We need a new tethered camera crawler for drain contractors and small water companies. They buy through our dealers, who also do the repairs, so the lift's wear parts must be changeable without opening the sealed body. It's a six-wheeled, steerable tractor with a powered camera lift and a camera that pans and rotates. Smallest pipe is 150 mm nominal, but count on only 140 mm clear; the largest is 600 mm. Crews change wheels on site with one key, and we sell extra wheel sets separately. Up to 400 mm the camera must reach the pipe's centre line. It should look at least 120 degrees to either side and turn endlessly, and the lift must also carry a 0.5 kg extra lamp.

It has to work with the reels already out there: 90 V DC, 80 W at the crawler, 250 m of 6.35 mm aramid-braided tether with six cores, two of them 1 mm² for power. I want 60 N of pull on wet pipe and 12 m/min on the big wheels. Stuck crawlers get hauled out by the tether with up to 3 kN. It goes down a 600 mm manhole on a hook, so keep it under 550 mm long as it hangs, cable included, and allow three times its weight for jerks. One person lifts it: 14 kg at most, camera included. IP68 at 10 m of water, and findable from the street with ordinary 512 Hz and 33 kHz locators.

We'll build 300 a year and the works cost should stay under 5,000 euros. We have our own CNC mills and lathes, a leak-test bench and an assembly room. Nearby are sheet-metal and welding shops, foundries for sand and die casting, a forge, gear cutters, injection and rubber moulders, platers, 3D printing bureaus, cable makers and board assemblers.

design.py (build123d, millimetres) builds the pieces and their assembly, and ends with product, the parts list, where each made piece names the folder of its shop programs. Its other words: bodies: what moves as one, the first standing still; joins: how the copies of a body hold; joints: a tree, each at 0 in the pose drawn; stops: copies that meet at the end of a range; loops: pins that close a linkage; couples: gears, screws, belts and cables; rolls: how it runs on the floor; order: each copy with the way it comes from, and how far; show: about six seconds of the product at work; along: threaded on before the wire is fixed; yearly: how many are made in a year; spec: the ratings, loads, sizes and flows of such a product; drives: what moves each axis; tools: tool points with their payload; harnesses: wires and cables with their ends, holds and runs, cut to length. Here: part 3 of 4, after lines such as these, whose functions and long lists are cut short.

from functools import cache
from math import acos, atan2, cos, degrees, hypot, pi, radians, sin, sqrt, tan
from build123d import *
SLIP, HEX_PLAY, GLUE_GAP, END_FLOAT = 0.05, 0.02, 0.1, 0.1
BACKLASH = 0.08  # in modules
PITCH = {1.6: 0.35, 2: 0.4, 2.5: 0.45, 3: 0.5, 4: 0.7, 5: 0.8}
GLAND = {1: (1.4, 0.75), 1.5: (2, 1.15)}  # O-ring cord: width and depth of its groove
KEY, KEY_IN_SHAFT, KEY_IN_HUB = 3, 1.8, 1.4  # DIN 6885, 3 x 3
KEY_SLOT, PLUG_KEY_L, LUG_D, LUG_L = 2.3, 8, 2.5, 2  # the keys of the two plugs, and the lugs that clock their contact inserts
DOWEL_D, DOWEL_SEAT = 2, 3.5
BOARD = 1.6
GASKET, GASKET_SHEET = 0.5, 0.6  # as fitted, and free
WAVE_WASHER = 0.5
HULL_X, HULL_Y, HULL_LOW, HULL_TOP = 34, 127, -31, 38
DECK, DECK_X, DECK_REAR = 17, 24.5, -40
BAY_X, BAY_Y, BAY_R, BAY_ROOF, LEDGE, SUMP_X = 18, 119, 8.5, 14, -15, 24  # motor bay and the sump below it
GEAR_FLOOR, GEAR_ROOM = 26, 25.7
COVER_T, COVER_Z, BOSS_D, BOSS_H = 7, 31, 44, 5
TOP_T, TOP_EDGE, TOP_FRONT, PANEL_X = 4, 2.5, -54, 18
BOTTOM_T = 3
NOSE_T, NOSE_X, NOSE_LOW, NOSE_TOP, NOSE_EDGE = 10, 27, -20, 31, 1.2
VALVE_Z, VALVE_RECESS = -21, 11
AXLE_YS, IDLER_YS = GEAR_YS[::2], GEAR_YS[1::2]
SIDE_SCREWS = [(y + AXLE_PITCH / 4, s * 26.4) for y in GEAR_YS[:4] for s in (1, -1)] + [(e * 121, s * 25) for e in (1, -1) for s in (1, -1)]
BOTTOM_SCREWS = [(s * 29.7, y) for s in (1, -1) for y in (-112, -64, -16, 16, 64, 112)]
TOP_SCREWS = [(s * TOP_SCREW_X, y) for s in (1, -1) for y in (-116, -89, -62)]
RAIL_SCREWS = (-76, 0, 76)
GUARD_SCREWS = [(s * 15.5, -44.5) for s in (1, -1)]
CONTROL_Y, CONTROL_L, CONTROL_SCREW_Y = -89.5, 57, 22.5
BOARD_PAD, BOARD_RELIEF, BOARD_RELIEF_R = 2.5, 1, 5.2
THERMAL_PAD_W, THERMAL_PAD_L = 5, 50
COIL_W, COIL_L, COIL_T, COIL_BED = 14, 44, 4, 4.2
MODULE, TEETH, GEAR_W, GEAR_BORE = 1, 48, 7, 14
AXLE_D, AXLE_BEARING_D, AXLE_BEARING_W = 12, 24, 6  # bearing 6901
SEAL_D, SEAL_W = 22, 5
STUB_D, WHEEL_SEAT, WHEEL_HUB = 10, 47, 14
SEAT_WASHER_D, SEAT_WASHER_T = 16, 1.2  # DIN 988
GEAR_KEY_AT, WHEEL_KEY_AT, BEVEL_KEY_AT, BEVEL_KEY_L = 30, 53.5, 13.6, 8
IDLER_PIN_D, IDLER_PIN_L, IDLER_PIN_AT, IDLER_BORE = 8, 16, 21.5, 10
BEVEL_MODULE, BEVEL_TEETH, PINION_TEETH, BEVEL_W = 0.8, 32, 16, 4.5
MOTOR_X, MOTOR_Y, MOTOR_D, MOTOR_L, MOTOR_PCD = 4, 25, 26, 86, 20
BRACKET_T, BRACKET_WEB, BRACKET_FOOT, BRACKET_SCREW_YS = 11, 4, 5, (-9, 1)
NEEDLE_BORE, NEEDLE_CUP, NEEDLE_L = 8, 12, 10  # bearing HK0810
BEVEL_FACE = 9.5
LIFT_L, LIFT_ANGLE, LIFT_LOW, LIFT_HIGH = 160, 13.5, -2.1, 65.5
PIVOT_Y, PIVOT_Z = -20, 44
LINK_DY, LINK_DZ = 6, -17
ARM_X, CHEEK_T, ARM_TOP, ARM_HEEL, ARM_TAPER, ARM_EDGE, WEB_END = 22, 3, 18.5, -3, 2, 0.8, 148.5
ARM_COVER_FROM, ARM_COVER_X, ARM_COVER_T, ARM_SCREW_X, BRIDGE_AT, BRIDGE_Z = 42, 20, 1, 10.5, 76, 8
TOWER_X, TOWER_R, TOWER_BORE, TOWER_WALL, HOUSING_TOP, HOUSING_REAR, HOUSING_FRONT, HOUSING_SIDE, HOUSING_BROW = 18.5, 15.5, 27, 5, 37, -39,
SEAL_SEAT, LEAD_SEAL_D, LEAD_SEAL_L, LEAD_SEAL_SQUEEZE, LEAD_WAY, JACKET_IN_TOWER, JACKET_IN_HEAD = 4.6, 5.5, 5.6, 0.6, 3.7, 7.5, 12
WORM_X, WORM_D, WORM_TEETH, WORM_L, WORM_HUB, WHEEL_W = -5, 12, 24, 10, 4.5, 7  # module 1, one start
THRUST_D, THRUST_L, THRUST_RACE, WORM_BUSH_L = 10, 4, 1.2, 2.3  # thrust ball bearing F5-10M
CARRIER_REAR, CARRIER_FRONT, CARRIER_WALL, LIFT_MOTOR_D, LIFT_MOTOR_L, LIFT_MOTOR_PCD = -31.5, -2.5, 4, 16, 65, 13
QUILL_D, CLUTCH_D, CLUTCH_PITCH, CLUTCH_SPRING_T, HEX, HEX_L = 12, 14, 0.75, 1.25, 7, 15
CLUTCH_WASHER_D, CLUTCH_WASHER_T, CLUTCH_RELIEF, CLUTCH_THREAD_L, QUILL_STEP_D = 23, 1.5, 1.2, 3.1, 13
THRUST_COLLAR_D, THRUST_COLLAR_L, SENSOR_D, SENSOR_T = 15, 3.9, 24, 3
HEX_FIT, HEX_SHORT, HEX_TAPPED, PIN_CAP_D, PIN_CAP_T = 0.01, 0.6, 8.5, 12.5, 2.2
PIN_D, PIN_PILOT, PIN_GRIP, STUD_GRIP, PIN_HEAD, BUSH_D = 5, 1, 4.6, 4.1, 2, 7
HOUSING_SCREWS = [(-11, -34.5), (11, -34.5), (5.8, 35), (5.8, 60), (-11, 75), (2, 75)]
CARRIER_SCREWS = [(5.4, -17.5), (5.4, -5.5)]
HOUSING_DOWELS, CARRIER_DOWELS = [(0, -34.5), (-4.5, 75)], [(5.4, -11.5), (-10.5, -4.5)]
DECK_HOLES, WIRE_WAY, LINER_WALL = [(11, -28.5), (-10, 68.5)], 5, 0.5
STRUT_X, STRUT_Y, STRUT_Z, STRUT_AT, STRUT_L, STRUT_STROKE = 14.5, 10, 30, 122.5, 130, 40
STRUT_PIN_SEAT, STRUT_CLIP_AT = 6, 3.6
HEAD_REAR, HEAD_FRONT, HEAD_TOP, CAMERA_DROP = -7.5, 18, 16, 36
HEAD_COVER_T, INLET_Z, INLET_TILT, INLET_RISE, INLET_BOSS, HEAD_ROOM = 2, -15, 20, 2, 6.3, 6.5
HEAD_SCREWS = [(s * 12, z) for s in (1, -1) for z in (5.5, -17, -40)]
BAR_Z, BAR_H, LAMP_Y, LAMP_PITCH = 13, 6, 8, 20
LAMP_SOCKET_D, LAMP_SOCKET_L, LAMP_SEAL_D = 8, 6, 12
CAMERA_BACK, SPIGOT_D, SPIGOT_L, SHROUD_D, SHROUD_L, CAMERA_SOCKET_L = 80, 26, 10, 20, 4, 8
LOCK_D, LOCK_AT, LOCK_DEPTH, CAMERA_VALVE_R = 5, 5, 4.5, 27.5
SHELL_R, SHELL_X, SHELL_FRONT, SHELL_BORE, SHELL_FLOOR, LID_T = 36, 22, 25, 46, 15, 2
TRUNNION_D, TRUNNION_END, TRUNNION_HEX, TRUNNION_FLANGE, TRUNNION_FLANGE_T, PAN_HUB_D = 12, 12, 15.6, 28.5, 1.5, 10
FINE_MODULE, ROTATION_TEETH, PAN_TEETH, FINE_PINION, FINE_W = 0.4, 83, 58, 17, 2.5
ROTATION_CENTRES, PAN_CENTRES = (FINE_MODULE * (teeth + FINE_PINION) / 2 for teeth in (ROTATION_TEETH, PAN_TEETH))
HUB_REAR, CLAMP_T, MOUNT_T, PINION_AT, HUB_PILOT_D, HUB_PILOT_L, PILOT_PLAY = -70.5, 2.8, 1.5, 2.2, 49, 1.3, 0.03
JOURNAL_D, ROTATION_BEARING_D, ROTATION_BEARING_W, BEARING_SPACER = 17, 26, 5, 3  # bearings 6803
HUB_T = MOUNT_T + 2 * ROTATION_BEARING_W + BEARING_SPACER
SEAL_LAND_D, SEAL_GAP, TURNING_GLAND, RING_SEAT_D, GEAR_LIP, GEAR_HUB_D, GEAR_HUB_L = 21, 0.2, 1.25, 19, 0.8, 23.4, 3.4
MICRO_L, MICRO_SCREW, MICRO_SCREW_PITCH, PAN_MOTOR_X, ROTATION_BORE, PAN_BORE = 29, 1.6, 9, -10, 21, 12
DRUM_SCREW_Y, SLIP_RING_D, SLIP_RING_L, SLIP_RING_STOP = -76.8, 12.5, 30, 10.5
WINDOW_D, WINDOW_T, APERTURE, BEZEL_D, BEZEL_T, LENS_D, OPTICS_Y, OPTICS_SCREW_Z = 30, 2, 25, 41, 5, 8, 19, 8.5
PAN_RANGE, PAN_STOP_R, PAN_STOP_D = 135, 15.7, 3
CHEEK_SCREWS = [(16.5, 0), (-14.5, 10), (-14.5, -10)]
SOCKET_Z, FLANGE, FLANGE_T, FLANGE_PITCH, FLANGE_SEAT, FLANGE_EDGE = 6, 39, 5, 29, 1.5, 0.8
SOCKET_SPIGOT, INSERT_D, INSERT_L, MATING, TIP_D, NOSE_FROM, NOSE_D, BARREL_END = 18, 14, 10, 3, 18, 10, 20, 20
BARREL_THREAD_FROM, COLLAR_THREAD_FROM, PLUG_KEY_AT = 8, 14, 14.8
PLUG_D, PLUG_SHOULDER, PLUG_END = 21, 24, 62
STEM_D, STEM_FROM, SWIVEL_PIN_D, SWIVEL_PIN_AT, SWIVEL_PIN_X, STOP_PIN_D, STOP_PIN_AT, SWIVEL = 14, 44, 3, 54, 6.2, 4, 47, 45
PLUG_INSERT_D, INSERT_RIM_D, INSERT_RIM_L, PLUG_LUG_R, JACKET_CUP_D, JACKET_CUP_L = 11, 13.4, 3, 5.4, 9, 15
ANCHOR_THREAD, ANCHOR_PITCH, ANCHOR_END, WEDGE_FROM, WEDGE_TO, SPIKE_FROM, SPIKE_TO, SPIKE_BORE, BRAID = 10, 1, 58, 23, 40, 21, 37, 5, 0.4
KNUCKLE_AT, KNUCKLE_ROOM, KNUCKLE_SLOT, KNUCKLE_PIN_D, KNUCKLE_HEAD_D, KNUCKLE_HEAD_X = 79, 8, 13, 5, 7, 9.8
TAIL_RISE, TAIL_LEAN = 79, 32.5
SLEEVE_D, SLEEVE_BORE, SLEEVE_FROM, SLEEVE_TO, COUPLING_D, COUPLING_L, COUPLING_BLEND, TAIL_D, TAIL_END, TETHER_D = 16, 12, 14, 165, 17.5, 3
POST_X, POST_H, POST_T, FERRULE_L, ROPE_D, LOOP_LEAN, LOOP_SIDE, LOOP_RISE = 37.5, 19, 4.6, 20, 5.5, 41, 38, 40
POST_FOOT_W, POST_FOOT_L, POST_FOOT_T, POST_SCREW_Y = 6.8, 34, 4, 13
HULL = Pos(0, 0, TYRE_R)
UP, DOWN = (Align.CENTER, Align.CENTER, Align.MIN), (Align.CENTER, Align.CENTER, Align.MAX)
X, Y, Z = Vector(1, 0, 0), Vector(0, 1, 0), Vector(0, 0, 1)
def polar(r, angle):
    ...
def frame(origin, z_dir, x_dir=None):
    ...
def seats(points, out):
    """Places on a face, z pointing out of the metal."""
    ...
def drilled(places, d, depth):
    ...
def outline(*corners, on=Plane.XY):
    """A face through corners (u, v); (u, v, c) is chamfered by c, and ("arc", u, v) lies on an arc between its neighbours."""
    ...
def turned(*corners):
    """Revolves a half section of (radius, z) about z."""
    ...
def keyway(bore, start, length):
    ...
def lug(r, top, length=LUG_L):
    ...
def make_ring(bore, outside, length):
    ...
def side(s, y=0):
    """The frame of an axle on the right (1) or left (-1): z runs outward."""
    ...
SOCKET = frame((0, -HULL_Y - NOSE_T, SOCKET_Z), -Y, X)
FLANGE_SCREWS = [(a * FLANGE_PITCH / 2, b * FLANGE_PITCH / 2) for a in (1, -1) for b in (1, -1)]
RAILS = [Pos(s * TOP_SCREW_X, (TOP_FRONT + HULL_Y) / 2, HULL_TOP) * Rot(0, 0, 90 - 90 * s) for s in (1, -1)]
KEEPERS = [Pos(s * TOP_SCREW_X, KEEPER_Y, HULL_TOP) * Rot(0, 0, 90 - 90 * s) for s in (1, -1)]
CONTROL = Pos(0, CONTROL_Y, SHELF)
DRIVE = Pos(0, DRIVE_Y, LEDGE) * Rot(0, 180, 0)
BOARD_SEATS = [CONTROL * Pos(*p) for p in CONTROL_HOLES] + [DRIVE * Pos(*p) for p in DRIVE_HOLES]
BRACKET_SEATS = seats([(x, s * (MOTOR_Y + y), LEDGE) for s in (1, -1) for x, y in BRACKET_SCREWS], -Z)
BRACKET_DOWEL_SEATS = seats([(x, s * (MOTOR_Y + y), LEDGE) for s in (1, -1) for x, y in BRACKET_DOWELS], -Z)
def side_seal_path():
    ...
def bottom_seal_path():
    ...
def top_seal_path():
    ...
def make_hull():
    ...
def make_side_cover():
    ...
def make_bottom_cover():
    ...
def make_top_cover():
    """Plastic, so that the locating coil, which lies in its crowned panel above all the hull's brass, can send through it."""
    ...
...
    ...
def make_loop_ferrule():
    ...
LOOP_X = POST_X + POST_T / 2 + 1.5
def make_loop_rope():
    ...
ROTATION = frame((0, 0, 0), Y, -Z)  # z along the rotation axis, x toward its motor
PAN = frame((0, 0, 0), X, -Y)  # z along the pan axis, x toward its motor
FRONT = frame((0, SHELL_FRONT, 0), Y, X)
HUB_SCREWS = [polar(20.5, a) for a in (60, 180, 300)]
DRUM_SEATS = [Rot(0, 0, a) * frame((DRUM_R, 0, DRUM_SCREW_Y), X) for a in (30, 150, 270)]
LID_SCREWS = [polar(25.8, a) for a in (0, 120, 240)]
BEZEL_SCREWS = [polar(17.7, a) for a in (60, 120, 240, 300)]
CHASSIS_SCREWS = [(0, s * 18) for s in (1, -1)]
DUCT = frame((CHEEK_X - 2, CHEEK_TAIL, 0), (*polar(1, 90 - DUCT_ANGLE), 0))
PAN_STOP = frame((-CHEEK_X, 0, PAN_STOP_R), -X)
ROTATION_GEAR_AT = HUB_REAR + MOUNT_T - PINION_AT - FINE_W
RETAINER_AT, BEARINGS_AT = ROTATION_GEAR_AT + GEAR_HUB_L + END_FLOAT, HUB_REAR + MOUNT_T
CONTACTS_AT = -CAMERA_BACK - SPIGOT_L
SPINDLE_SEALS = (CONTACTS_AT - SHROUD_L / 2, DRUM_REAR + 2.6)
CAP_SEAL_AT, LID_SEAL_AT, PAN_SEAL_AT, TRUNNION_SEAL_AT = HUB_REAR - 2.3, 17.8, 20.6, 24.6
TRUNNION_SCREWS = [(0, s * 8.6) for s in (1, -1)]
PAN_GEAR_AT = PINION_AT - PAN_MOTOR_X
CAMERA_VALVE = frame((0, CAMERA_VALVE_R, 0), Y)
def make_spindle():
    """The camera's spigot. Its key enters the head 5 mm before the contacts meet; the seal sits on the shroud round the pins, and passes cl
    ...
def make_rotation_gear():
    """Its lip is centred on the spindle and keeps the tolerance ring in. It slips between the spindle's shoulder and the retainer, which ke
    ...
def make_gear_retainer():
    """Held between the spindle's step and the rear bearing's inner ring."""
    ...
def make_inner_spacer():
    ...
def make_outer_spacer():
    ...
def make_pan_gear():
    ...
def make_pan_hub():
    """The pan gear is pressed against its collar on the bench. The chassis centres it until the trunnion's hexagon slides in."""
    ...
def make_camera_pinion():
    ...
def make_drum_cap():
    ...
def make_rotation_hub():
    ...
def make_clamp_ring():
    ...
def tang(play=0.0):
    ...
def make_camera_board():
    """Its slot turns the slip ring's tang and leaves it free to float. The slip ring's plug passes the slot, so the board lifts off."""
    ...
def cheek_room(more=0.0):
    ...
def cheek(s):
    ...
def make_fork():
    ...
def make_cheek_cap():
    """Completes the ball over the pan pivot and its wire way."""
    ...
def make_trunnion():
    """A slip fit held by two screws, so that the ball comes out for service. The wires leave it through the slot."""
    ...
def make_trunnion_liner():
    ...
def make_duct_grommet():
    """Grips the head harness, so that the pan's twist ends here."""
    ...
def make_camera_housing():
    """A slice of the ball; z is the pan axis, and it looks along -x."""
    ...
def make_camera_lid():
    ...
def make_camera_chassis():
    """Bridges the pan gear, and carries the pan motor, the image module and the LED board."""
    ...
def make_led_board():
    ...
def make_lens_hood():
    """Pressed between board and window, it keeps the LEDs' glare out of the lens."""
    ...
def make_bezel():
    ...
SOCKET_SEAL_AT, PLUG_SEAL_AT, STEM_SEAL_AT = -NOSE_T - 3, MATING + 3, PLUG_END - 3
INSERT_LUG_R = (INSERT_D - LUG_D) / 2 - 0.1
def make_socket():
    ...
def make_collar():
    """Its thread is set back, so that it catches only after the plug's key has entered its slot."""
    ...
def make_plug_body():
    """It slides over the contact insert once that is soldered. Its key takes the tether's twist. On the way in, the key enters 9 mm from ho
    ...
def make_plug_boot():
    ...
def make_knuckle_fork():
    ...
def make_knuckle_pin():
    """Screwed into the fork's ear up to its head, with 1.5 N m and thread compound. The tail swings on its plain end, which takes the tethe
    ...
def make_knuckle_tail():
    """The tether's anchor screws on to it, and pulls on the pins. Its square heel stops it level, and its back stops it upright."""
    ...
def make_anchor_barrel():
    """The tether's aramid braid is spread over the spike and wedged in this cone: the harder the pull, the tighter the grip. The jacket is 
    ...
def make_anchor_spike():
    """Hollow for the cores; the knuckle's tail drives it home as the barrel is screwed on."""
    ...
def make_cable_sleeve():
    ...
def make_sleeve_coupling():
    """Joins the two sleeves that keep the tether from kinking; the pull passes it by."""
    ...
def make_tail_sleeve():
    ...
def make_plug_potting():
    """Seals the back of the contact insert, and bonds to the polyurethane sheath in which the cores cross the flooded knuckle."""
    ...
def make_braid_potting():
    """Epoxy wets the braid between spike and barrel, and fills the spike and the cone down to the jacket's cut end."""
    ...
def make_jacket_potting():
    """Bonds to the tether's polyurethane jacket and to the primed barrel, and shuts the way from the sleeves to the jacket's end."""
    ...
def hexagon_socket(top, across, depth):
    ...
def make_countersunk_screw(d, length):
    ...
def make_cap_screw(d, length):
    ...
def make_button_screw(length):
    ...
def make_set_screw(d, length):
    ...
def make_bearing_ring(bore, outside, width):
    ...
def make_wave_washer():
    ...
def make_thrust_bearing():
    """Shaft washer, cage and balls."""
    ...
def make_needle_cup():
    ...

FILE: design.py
def make_needle_cage():
    middle = NEEDLE_BORE / 2 + 0.75
    with BuildPart() as cage:
        Cylinder(middle + 0.375, NEEDLE_L - 1.2)
        Hole(middle - 0.3)
        with PolarLocations(middle, 15):
            Cylinder(0.74, NEEDLE_L - 2.2)
    return cage.part


def make_dowel(d, length):
    with BuildPart() as pin:
        turned((0, 0), (d / 2, 0, 0.1 * d), (d / 2, length, 0.1 * d), (0, length))
    return pin.part


def make_key(length):
    with BuildPart() as key:
        with BuildSketch(Plane.YZ):
            SlotOverall(length, KEY, rotation=90)
        extrude(amount=KEY)
    return key.part


def make_square_key(length):
    with BuildPart() as key:
        Box(KEY, KEY, length, align=(Align.MIN, Align.CENTER, Align.CENTER))
    return key.part


def make_clip(groove_d, outside, thickness, gap):
    with BuildPart() as clip:
        add(make_ring(groove_d, outside, thickness))
        Box(outside, gap, 4, align=(Align.MIN, Align.CENTER, Align.CENTER), mode=Mode.SUBTRACT)
    return clip.part


def make_o_ring(bore, cord):
    with BuildPart() as ring:
        Torus((bore + cord) / 2, cord / 2)
    return ring.part


def make_cover_seal(path, cord):
    """An O-ring as it lies in a cover's groove."""
    rim = path.outer_wire()
    with BuildPart() as seal:
        with BuildSketch(Plane(rim @ 0, z_dir=rim % 0)):
            Circle(cord / 2)
        sweep(path=rim)
    return seal.part


def make_shaft_seal():
    r, outside = AXLE_D / 2, SEAL_D / 2
    with BuildPart() as seal:
        turned((r + 1, 0), (outside, 0, 0.3), (outside, SEAL_W, 0.3), (r, SEAL_W), (r, SEAL_W - 0.5), (r + 1, SEAL_W - 1.5), (r, 1.5), (r, 1))
    return seal.part


def make_disc_spring():
    with BuildPart() as spring:
        turned((7.1, 0.2), (10.5, 0), (11.5, 0), (11.5, CLUTCH_SPRING_T), (8.1, CLUTCH_SPRING_T + 0.2), (7.1, CLUTCH_SPRING_T + 0.2))
    return spring.part


def d_section(nominal, play=0.0):
    d = nominal + play
    flat = d / 2 - 0.5
    edge = sqrt(d * d / 4 - flat * flat)
    return outline((flat, edge), ("arc", -d / 2, 0), (flat, -edge))


def make_motor_shaft(d, length):
    with BuildPart() as shaft:
        with Locations((0, 0, 1)):
            Cylinder(d / 2, 4, align=DOWN)
        extrude(d_section(d), length)
    return shaft.part


def make_gear_motor(d, gearbox, length, boss, shaft, screws, thread):
    """Gearbox, motor and end cap behind the face at z = 0."""
    r, cap = d / 2, 8 - length
    with BuildPart() as motor:
        turned((0, -length), (r - 2, -length, 0.5), (r - 2, cap), (r - 0.2, cap), (r - 0.2, -gearbox), (r, -gearbox), (r, 0), (boss / 2, 0), (boss / 2, 0.9), (0, 0.9))
        drilled([Pos(0, 0, 1)], shaft + 0.06, 4.05)
        drilled([Pos(*p) for p in screws], thread, 5)
    return motor.part


def make_micro_motor():
    with BuildPart() as motor:
        Box(10, 12, 9, align=DOWN)
        with BuildSketch():
            Circle(6)
            Rectangle(10, 13, mode=Mode.INTERSECT)
        extrude(amount=4 - MICRO_L)
        with Locations((0, 0, -MICRO_L)):
            Box(10, 12, 4, align=UP)  # encoder
        Cylinder(2, 0.8, align=UP)
        drilled([Pos(0, 0, 1)], 3.06, 4.05)
        drilled([Pos(0, s * MICRO_SCREW_PITCH / 2) for s in (1, -1)], MICRO_SCREW, 3)
    return motor.part


def bevel_teeth(teeth, mate, first):
    """Straight teeth on a cone with its apex at the origin."""
    cone, reach = atan2(teeth, mate), BEVEL_MODULE * hypot(teeth, mate) / 2
    back = reach * tan(cone)
    base = back * cos(radians(20))
    involute = lambda r: tan(acos(min(base / r, 1))) - acos(min(base / r, 1))
    flank = [polar(r, degrees((pi * BEVEL_MODULE / 2 - 0.08) / (2 * back) + involute(back) - involute(r))) for r in (back + h * BEVEL_MODULE for h in (-1.7, -0.5, 0, 0.5, 1))]
    corners = [(u - back, -v) for u, v in flank] + [(u - back, v) for u, v in flank[::-1]]
    with BuildPart() as tooth:
        loft([Rot(0, degrees(cone), 0) * outline(*[(f * u, f * v) for u, v in corners], on=Plane.XY.offset(f * reach)) for f in (1 - BEVEL_W / reach, 1)], ruled=True)
    with PolarLocations(0, teeth, first):
        add(tooth.part)


def bevel_root(teeth, mate):
    """The toe and the heel of the root cone."""
    cone, reach, depth = atan2(teeth, mate), BEVEL_MODULE * hypot(teeth, mate) / 2, 1.25 * BEVEL_MODULE
    return [(f * (reach * sin(cone) - depth * cos(cone)), f * (reach * cos(cone) + depth * sin(cone))) for f in (0.99 - BEVEL_W / reach, 1.01)]


def make_bevel_wheel():
    toe, heel = bevel_root(BEVEL_TEETH, PINION_TEETH)
    face, hub = BEVEL_FACE - MOTOR_X, GEAR_FLOOR - AXLE_BEARING_W - MOTOR_X
    with BuildPart() as wheel:
        turned((STUB_D / 2, face), (7.4, face), (7.4, toe[1]), toe, heel, (heel[0], 9.5), (7.7, 9.5), (7.7, hub), (STUB_D / 2, hub))
        bevel_teeth(BEVEL_TEETH, PINION_TEETH, 0)
        with PolarLocations(0, 2):
            keyway(STUB_D, 0, hub)
    return wheel.part

def make_bevel_pinion():
    toe, heel = bevel_root(PINION_TEETH, BEVEL_TEETH)
    shoulder, end = MOTOR_Y - BRACKET_T - 0.3, MOTOR_Y - 1.2
    with BuildPart() as pinion:
        turned((0, toe[1]), toe, heel, (heel[0], shoulder), (NEEDLE_BORE / 2, shoulder), (NEEDLE_BORE / 2, end, 0.4), (0, end))
        bevel_teeth(PINION_TEETH, BEVEL_TEETH, 180 / PINION_TEETH)
        extrude(d_section(5, SLIP), end, mode=Mode.SUBTRACT)
    return pinion.part


def make_worm():
    tip, root, slope = WORM_D / 2 + 1, WORM_D / 2 - 1.25, tan(radians(20))
    gap = lambda r: pi / 4 + 0.04 + (r - WORM_D / 2) * slope
    with BuildPart() as turn:
        with BuildLine() as helix:
            Helix(pi, pi, WORM_D / 2)
        sweep(outline((root, -gap(root)), (tip + 0.3, -gap(tip + 0.3)), (tip + 0.3, gap(tip + 0.3)), (root, gap(root)), on=Plane.XZ), helix.wire(), is_frenet=True)
    with BuildPart() as worm:
        turned((PIN_D / 2, -WORM_L / 2), (tip, -WORM_L / 2), (tip, WORM_L / 2), (4.5, WORM_L / 2), (4.5, WORM_L / 2 + WORM_HUB), (PIN_D / 2, WORM_L / 2 + WORM_HUB))
        for k in range(-3, 3):
            add(Pos(0, 0, k * pi) * turn.part, mode=Mode.SUBTRACT)
        drilled(seats([(4.5, 0, (WORM_L + WORM_HUB) / 2)], X), 3, 4)
    return worm.part


def worm_gap(z):
    """The gap that the worm rolls out of its wheel, z off the wheel's middle plane."""
    worm, wheel, slope = WORM_D / 2, WORM_TEETH / 2, tan(radians(20))

    def flank(side, h):
        r = hypot(h, z)
        along = side * ((pi / 2 + BACKLASH) / 2 - (r - worm) * slope) + atan2(z, h) / 2
        contact = (h - worm) / (side * slope * h / r + z / (2 * r * r))
        return Vector(wheel + worm - h, contact).rotate(Axis.Z, degrees((along - contact) / wheel))

    tip, floor, top = sqrt((worm + 1) ** 2 - z * z), wheel + worm - sqrt((worm + 1.25) ** 2 - z * z), worm - 1.15
    sides = [[tuple(flank(s, tip).normalized() * floor)[:2], tuple(flank(s, tip))[:2], ("arc", *tuple(flank(s, (tip + top) / 2))[:2]), tuple(flank(s, top))[:2]] for s in (-1, 1)]
    return outline(*sides[0], *sides[1][::-1], on=Plane.XY.offset(z))


def make_worm_wheel():
    """Throated, so that its teeth wrap the worm and bear along a line."""
    bore, throat, half = (CLUTCH_D + SLIP) / 2, WORM_TEETH / 2 + 1, WHEEL_W / 2
    with BuildPart() as gap:
        loft([worm_gap(k * (half + 0.1) / 2) for k in range(-2, 3)])
    with BuildPart() as wheel:
        turned((bore, -half, 0.3), (throat + 0.3, -half), (throat + 0.3, -1.7), ("arc", throat, 0), (throat + 0.3, 1.7), (throat + 0.3, half), (bore, half, 0.3))
        with PolarLocations(0, WORM_TEETH, 180 / WORM_TEETH):
            add(gap.part, mode=Mode.SUBTRACT)
    return wheel.part


def strut_half(d, length):
    with BuildPart() as half:
        Cylinder(4.5, 3)
        Box(9, 4, 3, align=(Align.MIN, Align.CENTER, Align.CENTER))
        Hole(PIN_D / 2 + SLIP)
        with Locations(frame((8, 0, 0), X)):
            Cylinder(d / 2, length - 8, align=UP)
    return half.part


def make_strut_rod():
    return strut_half(3, STRUT_STROKE + 22)


def make_strut_tube():
    length = STRUT_L - STRUT_STROKE - 9
    with BuildPart() as tube:
        add(strut_half(8, length))
        drilled(seats([(length, 0, 0)], X), 3.06, STRUT_STROKE + 14)
    return tube.part


def make_plain(d, length):
    with BuildPart() as part:
        Cylinder(d / 2, length, align=UP)
    return part.part


def make_thermal_pad():
    """It leads the 24 V converter's heat from the drive board's ground planes into the hull."""
    with BuildPart() as pad:
        Box(THERMAL_PAD_W, THERMAL_PAD_L, BOARD_RELIEF, align=DOWN)
    return pad.part


def make_coil():
    with BuildPart() as coil:
        Box(COIL_W, COIL_L, COIL_T, align=DOWN)
        fillet(coil.edges().filter_by(Axis.Y), 1)
    return coil.part


def contacts(z, d, mode):
    """Six contacts, one in the middle."""
    with Locations((0, 0, z), *[(*polar(3.5, 60 * k), z) for k in range(-2, 3)]):
        Cylinder(d / 2, 7, mode=mode)


def make_pin_insert():
    with BuildPart() as insert:
        Cylinder(INSERT_D / 2, INSERT_L, align=DOWN)
        lug(INSERT_LUG_R, -INSERT_L)
        contacts(0, 1, Mode.ADD)
    return insert.part


def make_camera_socket():
    with BuildPart() as insert:
        Cylinder(SLIP_RING_D / 2, CAMERA_SOCKET_L, align=UP)
        contacts(0.3, 1.05, Mode.SUBTRACT)
        lug(SLIP_RING_D / 2, CAMERA_SOCKET_L)
    return insert.part


def make_plug_insert():
    """Loaded from the rear, up to its rim."""
    with BuildPart() as insert:
        Cylinder(PLUG_INSERT_D / 2, INSERT_L, align=UP)
        with Locations((0, 0, INSERT_L)):
            Cylinder(INSERT_RIM_D / 2, INSERT_RIM_L, align=DOWN)
        contacts(0.3, 1.05, Mode.SUBTRACT)
        lug(PLUG_LUG_R, INSERT_L, INSERT_L)
    return insert.part


def make_slip_ring():
    with BuildPart() as stator:
        Cylinder(SLIP_RING_D / 2, SLIP_RING_L, align=UP)
        lug(SLIP_RING_D / 2, LUG_L)
        drilled([Pos(0, 0, SLIP_RING_L)], 6.1, 20)
        contacts(0, 1, Mode.ADD)
    return stator.part


def make_slip_ring_rotor():
    """From the end of its tang, where the leads come out."""
    length = HUB_REAR + HUB_T + CLAMP_T + BOARD - CONTACTS_AT - SLIP_RING_L + 19.9
    with BuildPart() as rotor:
        extrude(tang(), -BOARD - 1)
        with Locations((0, 0, -BOARD - 1)):
            Cylinder(3, length - BOARD - 1, align=DOWN)
    return rotor.part


def make_image_module():
    with BuildPart() as module:
        Box(14, 21, 9, align=DOWN)
        Cylinder(LENS_D / 2, 5.3, align=UP)
        drilled([Pos(0, s * OPTICS_SCREW_Z) for s in (1, -1)], 2, 5.5)
    return module.part


def make_fill_valve():
    with BuildPart() as valve:
        turned((0, -4.5), (2.5, -4.5, 0.4), (2.5, 0), (4.5, 0), (4.5, 1.5), (3.8, 1.5), (3.8, 8, 0.8), (0, 8))
        hexagon_socket(8, 3, 2)
    return valve.part


# ---------------------------------------------------------------- places
SIDES = (1, -1)
END_AXLES = [HULL * side(s, y) for s in SIDES for y in AXLE_YS[::2]]
MIDDLE_AXLES = [HULL * side(s) for s in SIDES]
AXLES = END_AXLES + MIDDLE_AXLES
IDLERS = [HULL * side(s, y) for s in SIDES for y in IDLER_YS]
MOTORS = [HULL * frame((s * MOTOR_X, s * MOTOR_Y, 0), Y * -s, -Z) for s in SIDES]
BOTTOM = HULL * frame((0, 0, HULL_LOW), -Z, X)
TOP = HULL * Pos(0, 0, HULL_TOP)
NOSE = HULL * frame((0, -HULL_Y, 0), -Y, X)
PLUG = HULL * SOCKET
SWIVELLED = PLUG * Rot(0, 0, TAIL_LEAN)
TAIL = SWIVELLED * Pos(0, 0, KNUCKLE_AT) * Rot(-TAIL_RISE, 0, 0)
LOOP = HULL * Pos(0, 0, COVER_Z + POST_H) * Rot(180 - LOOP_LEAN, 0, 0)
LOOP_PINS = [LOOP * frame((s * (POST_X + POST_T / 2 - PIN_PILOT), 0, 0), X * s) for s in SIDES]

PIVOT = HULL * Pos(0, PIVOT_Y, PIVOT_Z)
ARM = PIVOT * Rot(LIFT_ANGLE - ARM_TAPER, 0, 0)
QUILL = ARM * frame((0, 0, 0), X, Y)
LINKS = [PIVOT * Pos(x, LINK_DY, LINK_DZ) * Rot(LIFT_ANGLE, 0, 0) * frame((0, 0, 0), X, Y) for x in (ARM_X - CHEEK_T, -ARM_X)]
HEAD = PIVOT * Pos(0, *polar(LIFT_L, LIFT_ANGLE))
LIFT_MOTOR = HULL * LIFT_MOTOR_FACE
INLET = HEAD * HEAD_BACK * Pos(0, 0, GASKET) * COVER_INLET
LAMP_SOCKET = HEAD * LAMP * Pos(0, 0, -GLAND[1][1] - LAMP_SOCKET_L)
PINS = [HEAD * seat * Pos(0, 0, -PIN_PILOT) for seat in HEAD_SEATS]
WORM_ENDS = [HULL * WORM * frame((0, 0, z), Z * s) for z, s in ((WORM_L / 2 + WORM_HUB, 1), (-WORM_L / 2, -1))]
STRUT_FOOT = (HULL * Pos(STRUT_X, STRUT_Y, STRUT_Z)).position
STRUT_HEAD = (PIVOT * Pos(STRUT_X, *polar(STRUT_AT, LIFT_ANGLE))).position
STRUT = STRUT_HEAD - STRUT_FOOT

CAMERA = HEAD * Pos(0, HEAD_FRONT + CAMERA_BACK, -CAMERA_DROP)
DRUM, BALL, FACE = CAMERA * ROTATION, CAMERA * PAN, CAMERA * FRONT
OPTICS = FACE * Pos(0, 0, OPTICS_Y - SHELL_FRONT)
ROTATION_BEARINGS = [DRUM * Pos(0, 0, BEARINGS_AT + k * (ROTATION_BEARING_W + BEARING_SPACER)) for k in (0, 1)]
CAMERA_BOARD = DRUM * Pos(0, 0, HUB_REAR + HUB_T + CLAMP_T)
MICRO_MOTORS = [DRUM * frame((ROTATION_CENTRES, 0, HUB_REAR + MOUNT_T), -Z, X), BALL * frame((PAN_CENTRES, 0, PAN_MOTOR_X), -Z, X)]
TRUNNIONS = [CAMERA * frame((0, 0, 0), X * s, Y) for s in SIDES]
CHEEKS = [CAMERA * cheek(s) for s in SIDES]
IN_GROOVE = {cord: Pos(0, 0, depth / 2) for cord, (_, depth) in GLAND.items()}

if __name__ == "__main__":
    for name, function in list(globals().items()):
        if name.startswith("make_") and function.__module__ == __name__:
            globals()[name] = cache(function)
    assembly = Compound(children=[
        HULL * make_hull(),  # Hull-1
        *[p * Pos(0, 0, HULL_X) * make_side_cover() for p in MIDDLE_AXLES],  # Side cover
        *[p * Pos(0, 0, HULL_X) * IN_GROOVE[1.5] * make_cover_seal(side_seal_path(), 1.5) for p in MIDDLE_AXLES],  # Side cover seal
        *[p * Pos(y, z, HULL_X + COVER_T) * make_countersunk_screw(3, 12) for p in MIDDLE_AXLES for y, z in SIDE_SCREWS],  # Side cover screw
        BOTTOM * make_bottom_cover(),  # Bottom cover-1
        BOTTOM * IN_GROOVE[1.5] * make_cover_seal(bottom_seal_path(), 1.5),  # Bottom cover seal-1
        *[BOTTOM * Pos(*p, BOTTOM_T) * make_countersunk_screw(3, 8) for p in BOTTOM_SCREWS],  # Bottom cover screw
        TOP * make_top_cover(),  # Top cover-1
        TOP * IN_GROOVE[1.5] * make_cover_seal(top_seal_path(), 1.5),  # Top cover seal-1
        *[TOP * Pos(*p, TOP_T) * make_countersunk_screw(2.5, 8) for p in TOP_SCREWS],  # Top cover screw
        *[HULL * rail * make_top_rail() for rail in RAILS],  # Top rail
        *[HULL * rail * Pos(0, y, TOP_T) * make_countersunk_screw(2.5, 8) for rail in RAILS for y in RAIL_SCREWS],  # Rail screw
        TOP * make_lift_guard(),  # Lift guard-1
        *[TOP * Pos(*p, 7) * make_cap_screw(3, 12) for p in GUARD_SCREWS],  # Guard screw
        NOSE * make_rear_plate(),  # Rear plate-1
        NOSE * Pos(0, VALVE_Z, NOSE_T - 4) * make_fill_valve(),  # Fill valve-1
        NOSE * Pos(0, VALVE_Z) * IN_GROOVE[1.5] * make_o_ring(6, 1.5),  # Valve seal-1
        HULL * CONTROL * make_control_board(),  # Control board-1
        HULL * DRIVE * make_drive_board(),  # Drive board-1
        HULL * DRIVE * Pos(-BAY_X - THERMAL_PAD_W / 2, 0) * make_thermal_pad(),  # Thermal pad-1
        *[HULL * seat * Pos(0, 0, BOARD) * make_cap_screw(2.5, 6) for seat in BOARD_SEATS],  # Board screw
        TOP * Pos(0, CONTROL_Y, COIL_BED) * make_coil(),  # Locator coil-1
        *[HULL * Pos(*p, BAY_ROOF - 0.5) * make_deck_liner() for p in DECK_HOLES],  # Deck liner
        *[HULL * Pos(*p, BAY_ROOF) * make_dowel(DOWEL_D, 6) for p in HOUSING_DOWELS + CARRIER_DOWELS],  # Deck dowel

        *[p * make_axle() for p in END_AXLES],  # Axle
        *[p * make_drive_axle() for p in MIDDLE_AXLES],  # Drive axle
        *[p * Pos(0, 0, GEAR_FLOOR + 0.5) * make_axle_gear() for p in AXLES],  # Axle gear
        *[p * Pos(GEAR_BORE / 2 - KEY_IN_SHAFT, 0, GEAR_KEY_AT) * make_key(6) for p in AXLES],  # Gear key
        *[p * Pos(0, 0, z) * make_bearing_ring(AXLE_D, 15.8, AXLE_BEARING_W) for z in (GEAR_FLOOR - AXLE_BEARING_W, HULL_X) for p in AXLES],  # Axle bearing inner
        *[p * Pos(0, 0, z) * make_bearing_ring(16.4, AXLE_BEARING_D, AXLE_BEARING_W) for z in (GEAR_FLOOR - AXLE_BEARING_W, HULL_X) for p in AXLES],  # Axle bearing outer
        *[p * Pos(0, 0, HULL_X + COVER_T) * make_shaft_seal() for p in AXLES],  # Axle seal
        *[p * Pos(0, 0, IDLER_PIN_AT) * make_dowel(IDLER_PIN_D, IDLER_PIN_L) for p in IDLERS],  # Idler pin
        *[p * Pos(0, 0, GEAR_FLOOR + 0.1) * make_idler_bush() for p in IDLERS],  # Idler bush
        *[p * Pos(0, 0, GEAR_FLOOR + 0.5) * Rot(0, 0, 180 / TEETH) * make_idler_gear() for p in IDLERS],  # Idler gear
        *[p * Pos(0, 0, MOTOR_X) * make_bevel_wheel() for p in MIDDLE_AXLES],  # Bevel wheel
        *[p * Rot(0, 0, a) * Pos(STUB_D / 2 - KEY_IN_SHAFT, 0, BEVEL_KEY_AT) * make_square_key(BEVEL_KEY_L) for a in (0, 180) for p in MIDDLE_AXLES],  # Bevel key
        *[p * Pos(0, 0, BEVEL_FACE - 0.92) * Rot(0, 0, 90) * make_clip(7, 14, 0.9, 5.8) for p in MIDDLE_AXLES],  # Bevel clip
        *[p * Pos(0, 0, MOTOR_Y) * Rot(180, 0, 0) * make_bevel_pinion() for p in MOTORS],  # Bevel pinion
        *[p * Pos(0, 0, BRACKET_T - NEEDLE_L / 2) * make_needle_cup() for p in MOTORS],  # Pinion bearing cup
        *[p * Pos(0, 0, BRACKET_T - NEEDLE_L / 2) * make_needle_cage() for p in MOTORS],  # Pinion bearing needles
        *[p * make_gear_motor(MOTOR_D, 36, MOTOR_L, 11.95, 5, tuple(MOTOR_SCREWS), 2.5) for p in MOTORS],  # Drive motor
        *[p * make_motor_shaft(5, 15) for p in MOTORS],  # Drive motor shaft
        *[p * Pos(*q, BRACKET_WEB) * make_cap_screw(2.5, 8) for p in MOTORS for q in MOTOR_SCREWS],  # Drive motor screw
        *[HULL * Rot(0, 0, 90 - 90 * s) * Pos(0, MOTOR_Y) * make_motor_bracket() for s in SIDES],  # Motor bracket
        *[HULL * seat * Pos(0, 0, BRACKET_FOOT) * make_cap_screw(2.5, 10) for seat in BRACKET_SEATS],  # Bracket screw
        *[HULL * seat * Pos(0, 0, BRACKET_FOOT - 8) * make_dowel(DOWEL_D, 8) for seat in BRACKET_DOWEL_SEATS],  # Bracket dowel
        *[p * Pos(0, 0, WHEEL_SEAT) * make_ring(STUB_D, SEAT_WASHER_D, SEAT_WASHER_T) for p in AXLES],  # Wheel seat washer
        *[p * Pos(STUB_D / 2 - KEY_IN_SHAFT, 0, WHEEL_KEY_AT) * make_key(10) for p in AXLES],  # Wheel key
        *[p * make_large_rim() for p in END_AXLES],  # Large rim
        *[p * make_large_tyre() for p in END_AXLES],  # Large tyre
        *[p * Pos(0, 0, WHEEL_SEAT) * make_guard_ring() for p in END_AXLES],  # Guard ring
        *[p * make_small_rim() for p in MIDDLE_AXLES],  # Small rim
        *[p * make_small_tyre() for p in MIDDLE_AXLES],  # Small tyre
        *[p * Pos(0, 0, WHEEL_SEAT + WHEEL_HUB) * make_wheel_cap() for p in AXLES],  # Wheel cap
        *[p * Pos(0, 0, WHEEL_SEAT + WHEEL_HUB + 2) * make_wave_washer() for p in AXLES],  # Wheel lock washer
        *[p * Pos(0, 0, WHEEL_SEAT + WHEEL_HUB + 2 + WAVE_WASHER) * make_cap_screw(5, 10) for p in AXLES],  # Wheel bolt

        HULL * make_worm_carrier(),  # Worm carrier-1
        HULL * WORM_PLATE * make_worm_plate(),  # Worm plate-1
        *[HULL * WORM_PLATE * Pos(*p, CARRIER_WALL) * make_countersunk_screw(2.5, 8) for p in WORM_PLATE_SCREWS],  # Worm plate screw
        *[p * Pos(0, 0, THRUST_L + END_FLOAT) * make_worm_bush() for p in WORM_ENDS],  # Worm bush
        *[p * make_thrust_bearing() for p in WORM_ENDS],  # Worm thrust bearing
        *[p * Pos(0, 0, THRUST_L - THRUST_RACE) * make_ring(PIN_D + 0.2, THRUST_D, THRUST_RACE) for p in WORM_ENDS],  # Worm thrust race
        HULL * WORM * make_worm(),  # Worm-1
        HULL * WORM * make_worm_shaft(),  # Worm shaft-1
        HULL * WORM * frame((5, 0, (WORM_L + WORM_HUB) / 2), X) * make_set_screw(3, 4),  # Worm set screw-1
        LIFT_MOTOR * make_gear_motor(LIFT_MOTOR_D, 27, LIFT_MOTOR_L, BUSH_D - SLIP, 3, tuple(LIFT_MOTOR_SCREWS), 1.6),  # Lift motor-1
        LIFT_MOTOR * make_motor_shaft(3, 13),  # Lift motor shaft-1
        *[LIFT_MOTOR * Pos(*p, CARRIER_WALL - 1.8) * make_cap_screw(1.6, 6) for p in LIFT_MOTOR_SCREWS],  # Lift motor screw
        *[HULL * frame((x, y, BAY_ROOF), -Z) * make_countersunk_screw(2.5, 8) for x, y in CARRIER_SCREWS + HOUSING_SCREWS],  # Deck screw
        HULL * Pos(0, 0, DECK) * IN_GROOVE[1] * make_cover_seal(housing_seal_path(), 1),  # Lift housing seal-1
        HULL * make_lift_housing(),  # Lift housing-1
        *[PIVOT * frame((s * (TOWER_X - TOWER_WALL), 0, 0), X * s) * make_lift_bearing() for s in SIDES],  # Lift bearing
        QUILL * make_lift_shaft(),  # Lift shaft-1
        *[QUILL * Pos(0, 0, s * QUILL_SEAL_AT) * make_o_ring(9.5, 1.5) for s in SIDES],  # Lift shaft seal
        PIVOT * frame((WORM_X, 0, 0), X, Y) * make_worm_wheel(),  # Worm wheel-1
        QUILL * Pos(0, 0, CLUTCH_AT) * make_clutch_washer(),  # Clutch washer-1
        QUILL * Pos(0, 0, CLUTCH_AT + CLUTCH_WASHER_T) * make_disc_spring(),  # Clutch spring-1
        QUILL * Pos(0, 0, CLUTCH_AT + CLUTCH_WASHER_T + CLUTCH_SPRING_T + 0.2) * make_clutch_nut(),  # Clutch nut-1
        QUILL * Pos(0, 0, THRUST_COLLAR_AT) * make_thrust_collar(),  # Thrust collar-1
        QUILL * Pos(0, 0, TOWER_X - TOWER_WALL - SENSOR_T) * make_ring(THRUST_COLLAR_D + 2.1, SENSOR_D, SENSOR_T),  # Lift sensor-1
        QUILL * Pos(0, 0, TOWER_X - TOWER_WALL - SENSOR_T) * make_ring(THRUST_COLLAR_D + SLIP, THRUST_COLLAR_D + 2, SENSOR_T - 0.7),  # Lift sensor rotor-1
        QUILL * make_hexagon_pin(),  # Hexagon pin-1
        *[QUILL * frame((0, 0, s * ARM_X), Z * s) * make_pin_cap() for s in SIDES],  # Pin cap
        *[QUILL * frame((0, 0, s * (ARM_X + PIN_CAP_T)), Z * s) * make_countersunk_screw(4, 10) for s in SIDES],  # Pin cap screw
        ARM * make_lift_arm(),  # Lift arm-1
        ARM * Pos(0, 0, ARM_TOP - ARM_COVER_T) * make_arm_cover(),  # Arm cover-1
        ARM * Pos(0, BRIDGE_AT, BRIDGE_Z) * make_cable_clamp(),  # Cable clamp-1
        *[ARM * Pos(s * ARM_SCREW_X, BRIDGE_AT, ARM_TOP) * make_button_screw(16) for s in SIDES],  # Arm cover screw
        *[p * make_guide_link() for p in LINKS],  # Guide link
        *[p * Pos(along, 0) * make_pivot_bush() for p in LINKS for along in (0, LIFT_L)],  # Pivot bush
        *[HEAD * frame((s * (ARM_X - CHEEK_T), 0, 0), X * s) * make_pivot_bush() for s in SIDES],  # Pivot bush
        *[HULL * seat * make_link_stud() for seat in LINK_SEATS],  # Link stud
        *[HULL * p * make_link_keeper() for p in KEEPERS],  # Link keeper
        *[HULL * p * make_countersunk_screw(2.5, 8) for p in KEEPERS],  # Keeper screw
        *[p * make_pivot_pin() for p in PINS[:2]],  # Pivot pin
        *[p * make_head_pin() for p in PINS[2:]],  # Head pin
        *[p * Pos(0, 0, PIN_GRIP + PIN_HEAD) * make_countersunk_screw(3, 10) for p in PINS],  # Pivot screw
        HULL * STRUT_SEAT * make_strut_pin(),  # Strut pin-1
        frame((HULL * STRUT_SEAT).position + X * (STRUT_CLIP_AT + SLIP), X, -Z) * make_clip(4, 9, 0.7, 3.3),  # Strut clip-1
        frame(STRUT_FOOT, X, STRUT) * make_strut_rod(),  # Gas strut rod-1
        frame(STRUT_HEAD, X, -STRUT) * make_strut_tube(),  # Gas strut tube-1
        frame(STRUT_HEAD + X * 2, -X) * make_strut_stud(),  # Strut stud-1
        frame(STRUT_HEAD + X * (ARM_X - STRUT_X), X) * make_countersunk_screw(3, 12),  # Strut screw-1
        HEAD * make_head_block(),  # Head block-1
        HEAD * HEAD_BACK * make_head_gasket(),  # Head gasket-1
        HEAD * HEAD_BACK * Pos(0, 0, GASKET) * make_head_cover(),  # Head cover-1
        HEAD * HEAD_BACK * Pos(0, BAR_Z) * make_wear_bar(),  # Wear bar-1
        *[HEAD * HEAD_BACK * Pos(*p, GASKET + HEAD_COVER_T) * make_countersunk_screw(2.5, 8) for p in [*HEAD_SCREWS, (0, BAR_Z)]],  # Head screw
        *[p * make_cable_bush() for p in (HULL * OUTLET, INLET)],  # Cable bush
        *[p * Pos(0, 0, -SEAL_SEAT - LEAD_SEAL_SQUEEZE / 2) * make_lead_seal() for p in (HULL * OUTLET, INLET)],  # Lead seal
        LAMP_SOCKET * make_plain(LAMP_SOCKET_D, LAMP_SOCKET_L),  # Lamp socket-1
        HEAD * LAMP * IN_GROOVE[1].inverse() * make_o_ring(10, 1),  # Lamp seal-1
        HEAD * LAMP * make_lamp_blank(),  # Lamp blank-1
        *[HEAD * seat * Pos(0, 0, 2) * make_countersunk_screw(3, 8) for seat in LAMP_SEATS],  # Lamp blank screw
        DRUM * frame((0, 0, CONTACTS_AT), -Z, X) * make_camera_socket(),  # Camera socket-1
        DRUM * frame(((SPIGOT_D - SLIP) / 2 - LOCK_DEPTH + 10, 0, -CAMERA_BACK - LOCK_AT), X) * make_set_screw(LOCK_D, 10),  # Camera lock screw-1

        DRUM * make_spindle(),  # Spindle-1
        DRUM * Pos(0, 0, SPINDLE_SEALS[0]) * make_o_ring(17.5, 1.5),  # Spigot seal-1
        DRUM * Rot(0, 0, 180) * Pos(SPIGOT_D / 2 - KEY_IN_SHAFT, 0, CONTACTS_AT + SPIGOT_L / 2) * make_key(PLUG_KEY_L),  # Spigot key-1
        DRUM * Pos(0, 0, SPINDLE_SEALS[1]) * make_o_ring(18.5, 1.5),  # Rotation seal-1
        DRUM * Pos(0, 0, ROTATION_GEAR_AT + GEAR_LIP) * make_ring(RING_SEAT_D, ROTATION_BORE, FINE_W),  # Rotation clutch ring-1
        DRUM * Pos(0, 0, ROTATION_GEAR_AT) * make_rotation_gear(),  # Rotation gear-1
        DRUM * Pos(0, 0, RETAINER_AT) * make_gear_retainer(),  # Gear retainer-1

        *[p * make_bearing_ring(JOURNAL_D, 19.9, ROTATION_BEARING_W) for p in ROTATION_BEARINGS],  # Rotation bearing inner
        *[p * make_bearing_ring(20.4, ROTATION_BEARING_D, ROTATION_BEARING_W) for p in ROTATION_BEARINGS],  # Rotation bearing outer
        ROTATION_BEARINGS[0] * Pos(0, 0, ROTATION_BEARING_W) * make_inner_spacer(),  # Inner spacer-1
        ROTATION_BEARINGS[0] * Pos(0, 0, ROTATION_BEARING_W) * make_outer_spacer(),  # Outer spacer-1
        DRUM * Pos(0, 0, HUB_REAR + HUB_T) * make_clip(16.2, 19.5, 1, 2),  # Spindle circlip-1
        DRUM * Pos(0, 0, CONTACTS_AT) * make_slip_ring(),  # Slip ring-1
        CAMERA_BOARD * Pos(0, 0, BOARD) * make_slip_ring_rotor(),  # Slip ring rotor-1
        DRUM * make_drum_cap(),  # Drum cap-1
        DRUM * Pos(0, 0, CAP_SEAL_AT) * make_o_ring(50, 1),  # Drum seal-1
        DRUM * Pos(0, 0, HUB_REAR) * make_rotation_hub(),  # Rotation hub-1
        DRUM * Pos(0, 0, HUB_REAR + HUB_T) * make_clamp_ring(),  # Clamp ring-1
        CAMERA_BOARD * make_camera_board(),  # Camera board-1
        *[CAMERA_BOARD * Pos(*p, BOARD) * make_cap_screw(2, 22) for p in HUB_SCREWS],  # Hub screw
        *[p * make_micro_motor() for p in MICRO_MOTORS],  # Camera motor
        *[p * make_motor_shaft(3, PINION_AT + FINE_W) for p in MICRO_MOTORS],  # Camera motor shaft
        *[p * Pos(0, 0, PINION_AT) * make_camera_pinion() for p in MICRO_MOTORS],  # Camera pinion
        *[p * Pos(0, s * MICRO_SCREW_PITCH / 2, MOUNT_T) * make_countersunk_screw(MICRO_SCREW, 4) for p in MICRO_MOTORS for s in SIDES],  # Camera motor screw
        CAMERA * make_fork(),  # Fork-1
        *[DRUM * seat * make_countersunk_screw(2, 6) for seat in DRUM_SEATS],  # Drum screw
        *[p * make_trunnion() for p in TRUNNIONS],  # Trunnion
        TRUNNIONS[0] * Pos(0, 0, 11.5) * make_trunnion_liner(),  # Trunnion liner-1
        CAMERA * DUCT * Pos(0, 0, -10.5) * make_duct_grommet(),  # Duct grommet-1
        CAMERA * PAN_STOP * Pos(0, 0, -8.5) * make_dowel(PAN_STOP_D, 8),  # Pan stop pin-1
        *[p * Pos(0, 0, PAN_SEAL_AT) * make_o_ring(10, 1) for p in TRUNNIONS],  # Pan seal
        *[p * Pos(0, 0, TRUNNION_SEAL_AT) * make_o_ring(10, 1) for p in TRUNNIONS],  # Trunnion seal
        *[p * Pos(*q, TRUNNION_FLANGE + TRUNNION_FLANGE_T) * make_cap_screw(2, 5) for p in TRUNNIONS for q in TRUNNION_SCREWS],  # Trunnion screw
        *[p * Pos(0, 0, SHELL_FLOOR + 0.5) * make_bearing_ring(8, 9.3, 3.5) for p in TRUNNIONS],  # Pan bearing inner
        *[p * Pos(0, 0, SHELL_FLOOR + 0.5) * make_bearing_ring(9.6, 12, 3.5) for p in TRUNNIONS],  # Pan bearing outer
        TRUNNIONS[1] * make_pan_hub(),  # Pan hub-1
        BALL * Pos(0, 0, -PAN_GEAR_AT - FINE_W) * make_ring(PAN_HUB_D, PAN_BORE, FINE_W),  # Pan clutch ring-1
        BALL * Pos(0, 0, -PAN_GEAR_AT - FINE_W) * make_pan_gear(),  # Pan gear-1
        *[p * make_cheek_cap() for p in CHEEKS],  # Cheek cap
        *[p * IN_GROOVE[1].inverse() * make_cover_seal(cheek_room(1.6), 1) for p in CHEEKS],  # Cheek seal
        *[p * Pos(*q, 1.2) * make_cap_screw(2, 5) for p in CHEEKS for q in CHEEK_SCREWS],  # Cheek screw
        BALL * make_camera_housing(),  # Camera housing-1
        BALL * CAMERA_VALVE * make_fill_valve(),  # Fill valve-2
        BALL * make_camera_lid(),  # Camera lid-1
        BALL * Pos(0, 0, LID_SEAL_AT) * make_o_ring(44, 1),  # Lid seal-1
        *[BALL * Pos(*p, SHELL_X) * make_countersunk_screw(2, 6) for p in LID_SCREWS],  # Lid screw
        BALL * make_camera_chassis(),  # Camera chassis-1
        *[BALL * Pos(*p, PAN_MOTOR_X) * make_countersunk_screw(2, 8) for p in CHASSIS_SCREWS],  # Chassis screw
        OPTICS * Pos(0, 0, -2) * make_image_module(),  # Image module-1
        OPTICS * make_led_board(),  # LED board-1
        *[OPTICS * Pos(0, s * OPTICS_SCREW_Z, BOARD) * make_cap_screw(2, 8) for s in SIDES],  # Optics screw
        OPTICS * Pos(0, 0, BOARD) * make_lens_hood(),  # Lens hood-1
        FACE * IN_GROOVE[1].inverse() * make_o_ring(27, 1),  # Window seal-1
        FACE * make_plain(WINDOW_D, WINDOW_T),  # Window-1
        FACE * make_bezel(),  # Bezel-1
        *[FACE * Pos(*p, BEZEL_T) * make_countersunk_screw(2, 8) for p in BEZEL_SCREWS],  # Bezel screw

        *[HULL * Pos(s * POST_X, 0, COVER_Z) * Rot(0, 0, 90 - 90 * s) * make_loop_post() for s in SIDES],  # Loop post
        *[HULL * Pos(s * POST_X, e * POST_SCREW_Y, COVER_Z + POST_FOOT_T) * make_cap_screw(3, 10) for s in SIDES for e in SIDES],  # Loop post screw
        *[LOOP * frame((s * LOOP_X, 0, 0), -Y, X) * make_loop_ferrule() for s in SIDES],  # Loop ferrule
        *[LOOP * frame((s * (LOOP_X + 1.5), 0, 0), X * s) * make_wave_washer() for s in SIDES],  # Loop washer
        *[p * make_pivot_pin() for p in LOOP_PINS],  # Pivot pin
        *[p * Pos(0, 0, PIN_GRIP + PIN_HEAD) * make_countersunk_screw(3, 10) for p in LOOP_PINS],  # Loop screw
        LOOP * make_loop_rope(),  # Loop rope-1

        PLUG * make_socket(),  # Socket-1
        PLUG * Pos(0, 0, SOCKET_SEAL_AT) * make_o_ring(15.5, 1.5),  # Socket seal-1
        PLUG * Pos(0, 0, MATING) * make_pin_insert(),  # Pin insert-1
        *[PLUG * Pos(*p, FLANGE_SEAT) * make_cap_screw(3, 16) for p in FLANGE_SCREWS],  # Flange screw
        PLUG * make_plug_body(),  # Plug body-1
        PLUG * Pos(0, 0, PLUG_SEAL_AT) * make_o_ring(15.5, 1.5),  # Plug seal-1
        PLUG * Rot(0, 0, 180) * Pos(NOSE_D / 2 - KEY_IN_SHAFT, 0, PLUG_KEY_AT) * make_key(PLUG_KEY_L),  # Plug key-1
        PLUG * Pos(0, 0, MATING) * make_plug_insert(),  # Plug insert-1
        PLUG * make_plug_potting(),  # Plug potting-1
        PLUG * make_collar(),  # Collar-1
        PLUG * make_plug_boot(),  # Plug boot-1
        *[PLUG * frame((s * SWIVEL_PIN_X, -7, SWIVEL_PIN_AT), Y) * make_dowel(SWIVEL_PIN_D, 14) for s in SIDES],  # Swivel pin
        *[PLUG * frame((0, s * (PLUG_D / 2 - 0.2), STOP_PIN_AT), Y * -s) * make_dowel(STOP_PIN_D, 6) for s in SIDES],  # Swivel stop pin
        SWIVELLED * make_knuckle_fork(),  # Knuckle fork-1
        SWIVELLED * Pos(0, 0, STEM_SEAL_AT) * make_o_ring(11.5, 1.5),  # Swivel seal-1
        *[SWIVELLED * frame((s * KNUCKLE_HEAD_X, 0, KNUCKLE_AT), X * s) * make_knuckle_pin() for s in SIDES],  # Knuckle pin
        TAIL * make_knuckle_tail(),  # Knuckle tail-1
        TAIL * make_anchor_barrel(),  # Anchor barrel-1
        TAIL * make_anchor_spike(),  # Anchor spike-1
        TAIL * make_braid_potting(),  # Braid potting-1
        TAIL * Pos(0, 0, ANCHOR_END - JACKET_CUP_L) * make_jacket_potting(),  # Jacket potting-1
        TAIL * Pos(0, 0, SLEEVE_FROM) * make_cable_sleeve(),  # Cable sleeve-1
        TAIL * Pos(0, 0, SLEEVE_TO) * make_sleeve_coupling(),  # Sleeve coupling-1
        TAIL * Pos(0, 0, SLEEVE_TO + COUPLING_L - 12) * make_tail_sleeve(),  # Tail sleeve-1
    ])


# ---------------------------------------------------------------- product
def at(place, x=0.0, y=0.0, z=0.0):
    return [round(v, 3) for v in (place * Pos(x, y, z)).position]


def way(place, x=0.0, y=0.0, z=1.0):
    return [round(v, 5) for v in (place * Pos(x, y, z)).position - place.position]


def each(names, *numbers):
    """The copies with these numbers (1, if none is given) of the pieces named."""
    return [f"{name}-{n}" for name in names.split(", ") for n in numbers or (1,)]


def run(name, first, last):
    return each(name, *range(first, last + 1))


def made(names, material, finish, **more):
    return {name: {"folder": name.lower().replace(" ", "_"), "material": material, "finish": finish, **more} for name in names.split(", ")}


def bought(names, what, finish="stainless steel", **more):
    return {name: {"bought": what, "finish": finish, **more} for name in names.split(", ")}


def o_ring(names, size):
    return bought(names, f"ORING {size}", "black rubber", material="rubber NBR")


def cover_seal(name, path, cord):
    return bought(name, f"O-ring {round(path.outer_wire().length / pi - cord)} x {cord}, NBR 70, laid in its groove", "black rubber", material="rubber NBR")


def threads(points, d, depth):
    return [{"male": False, "d": d, "pitch": PITCH[d], "from": [x, y, 0], "to": [x, y, -depth]} for x, y in points]


def put(copies, side_from=None, travel=60):
    copies = each(copies) if isinstance(copies, str) else copies
    return {"put": copies} if side_from is None else {"put": copies, "from": list(side_from), "travel": travel}


def led(copies, *path):
    return {"put": each(copies) if isinstance(copies, str) else copies, "path": [list(move) for move in path]}


def poured(copies):
    return {"put": copies, "in_place": "poured"}


def unit(name, steps, *path):
    """Steps that build a group aside, and the step that puts it in."""
    return [{"group": name, "steps": steps}, led([f"@{name}"], *path)]


AXLE_NAMES = ["right drive", "right front", "left drive", "left front", "right middle", "left middle"]
IDLER_NAMES = [f"{hand} {end} idler" for hand in ("right", "left") for end in ("rear", "front")]
AXLE_COPIES = run("Axle", 1, 4) + run("Drive axle", 1, 2)
BLACK, BRIGHT, NICKEL = "black anodised", "stainless steel", "nickel"
DRIVE_MOTOR = "planetary gear motor 26 mm, 24 V, 20 W, 1.1 A, 83:1, 70 rpm, 1.7 N m, encoder"
LIFT_GEAR_MOTOR = "planetary gear motor 16 mm, 24 V, 6 W, 0.3 A, 150:1, 40 rpm, 0.4 N m"
CAMERA_MOTOR = "micro metal gear motor N20, 12 V, 30 rpm, 0.06 N m, encoder, short shaft"
STRUT_UNIT = "stainless gas spring with eyes 3/8, stroke 40, length 130, 60 N"
NEEDLE_BEARING = "drawn cup needle bearing HK0810, 8 x 12 x 10"
SLIP_RING = "capsule slip ring 12.5 mm, 6 ways, 2 A, with pin plug and drive tang"
LIFT_SENSOR = "hollow-shaft potentiometer 24 mm, bore 15, 10 k"
THRUST_BEARING = "thrust ball bearing F5-10M, 5 x 10 x 4, 830 N static"

pieces = {
    **made("Hull", "brass CC754S", NICKEL),
    **made("Side cover, Bottom cover, Rear plate", "brass C360", NICKEL),
    **made("Top cover, Clamp ring", "PPS-GF40", "#1a1a1f plastic"),
    **made("Top rail, Link keeper", "acetal (POM)", "#1a1a1f plastic"),
    **made("Sleeve coupling", "PVC", "#474b60 plastic"),
    **made("Lift guard", "aluminium 6061-T6", "#565e7a anodised"),
    **made("Lift housing, Lift arm, Arm cover, Cable clamp, Head block, Head cover, Lamp blank, Fork, Camera housing, Cheek cap, Camera lid, Guard ring", "aluminium 6061-T6", BLACK),
    **made("Large rim, Small rim, Motor bracket, Worm carrier, Camera chassis", "aluminium 6061-T6", "aluminium"),
    **made("Worm plate", "aluminium 7075-T6", "aluminium"),
    **made("Wheel cap, Worm shaft, Lift shaft, Hexagon pin, Pin cap, Pivot pin, Head pin, Link stud, Strut stud, Strut pin, Cable bush, Wear bar, Spindle, Trunnion, "
           "Thrust collar, Gear retainer, Inner spacer, Outer spacer, Pan hub, Rotation hub, Camera pinion, Bezel, Socket, Plug body, Knuckle pin, Knuckle tail, Anchor barrel, Anchor spike", "stainless steel 303", BRIGHT),
    **made("Guide link, Loop post, Loop ferrule", "stainless steel 304", BRIGHT),
    **made("Clutch washer", "stainless spring steel 301", BRIGHT),
    **made("Axle, Drive axle, Axle gear, Idler gear", "stainless steel 420", BRIGHT),  # the gear cases are packed with waterproof EP grease
    **made("Drum cap, Knuckle fork", "stainless steel 303", "blackened steel"),
    **made("Collar", "brass C360", NICKEL),
    **made("Rotation gear, Pan gear, Clutch nut", "brass C360", "brass"),
    **made("Idler bush, Worm bush, Pivot bush, Lift bearing", "phosphor bronze", "bronze"),
    **made("Large tyre, Small tyre", "rubber NR", "#23252e rubber"),
    **made("Plug boot, Cable sleeve, Tail sleeve", "rubber EPDM", "#3c4052 rubber"),
    **made("Head gasket, Deck liner, Trunnion liner, Duct grommet, Lens hood, Lead seal", "rubber NBR", "black rubber"),
    **made("Control board, Drive board, Camera board", "FR4", "green plastic"),
    **made("LED board", "FR4", "white plastic"),
    **bought("Pin cap screw", "ISO10642 M4x10"),
    **bought("Side cover screw, Strut screw", "ISO10642 M3x12"),
    **bought("Pivot screw, Loop screw", "ISO10642 M3x10"),
    **bought("Bottom cover screw, Lamp blank screw", "ISO10642 M3x8"),
    **bought("Top cover screw, Rail screw, Keeper screw, Worm plate screw, Deck screw, Head screw", "ISO10642 M2.5x8"),
    **bought("Chassis screw, Bezel screw", "ISO10642 M2x8"),
    **bought("Drum screw, Lid screw", "ISO10642 M2x6"),
    **bought("Camera motor screw", f"ISO10642 M{MICRO_SCREW}x4"),
    **bought("Wheel bolt", "ISO4762 M5x10"),
    **bought("Flange screw", "ISO4762 M3x16"),
    **bought("Guard screw", "ISO4762 M3x12"),
    **bought("Loop post screw", "ISO4762 M3x10"),
    **bought("Bracket screw", "ISO4762 M2.5x10"),
    **bought("Drive motor screw", "ISO4762 M2.5x8"),
    **bought("Board screw", "ISO4762 M2.5x6"),
    **bought("Hub screw", "ISO4762 M2x22"),
    **bought("Optics screw", "ISO4762 M2x8"),
    **bought("Cheek screw, Trunnion screw", "ISO4762 M2x5"),
    **bought("Lift motor screw", "ISO4762 M1.6x6"),
    **bought("Arm cover screw", "ISO7380 M3x16", "blackened steel"),
    **bought("Wheel lock washer, Loop washer", "DIN137 M5"),
    **bought("Worm set screw", "ISO4026 M3x4"),
    **bought("Camera lock screw", "ISO4026 M5x10"),
    **bought("Idler pin", "ISO2338 8x16"),
    **bought("Swivel stop pin", "ISO2338 4x6"),
    **bought("Swivel pin", "ISO2338 3x14"),
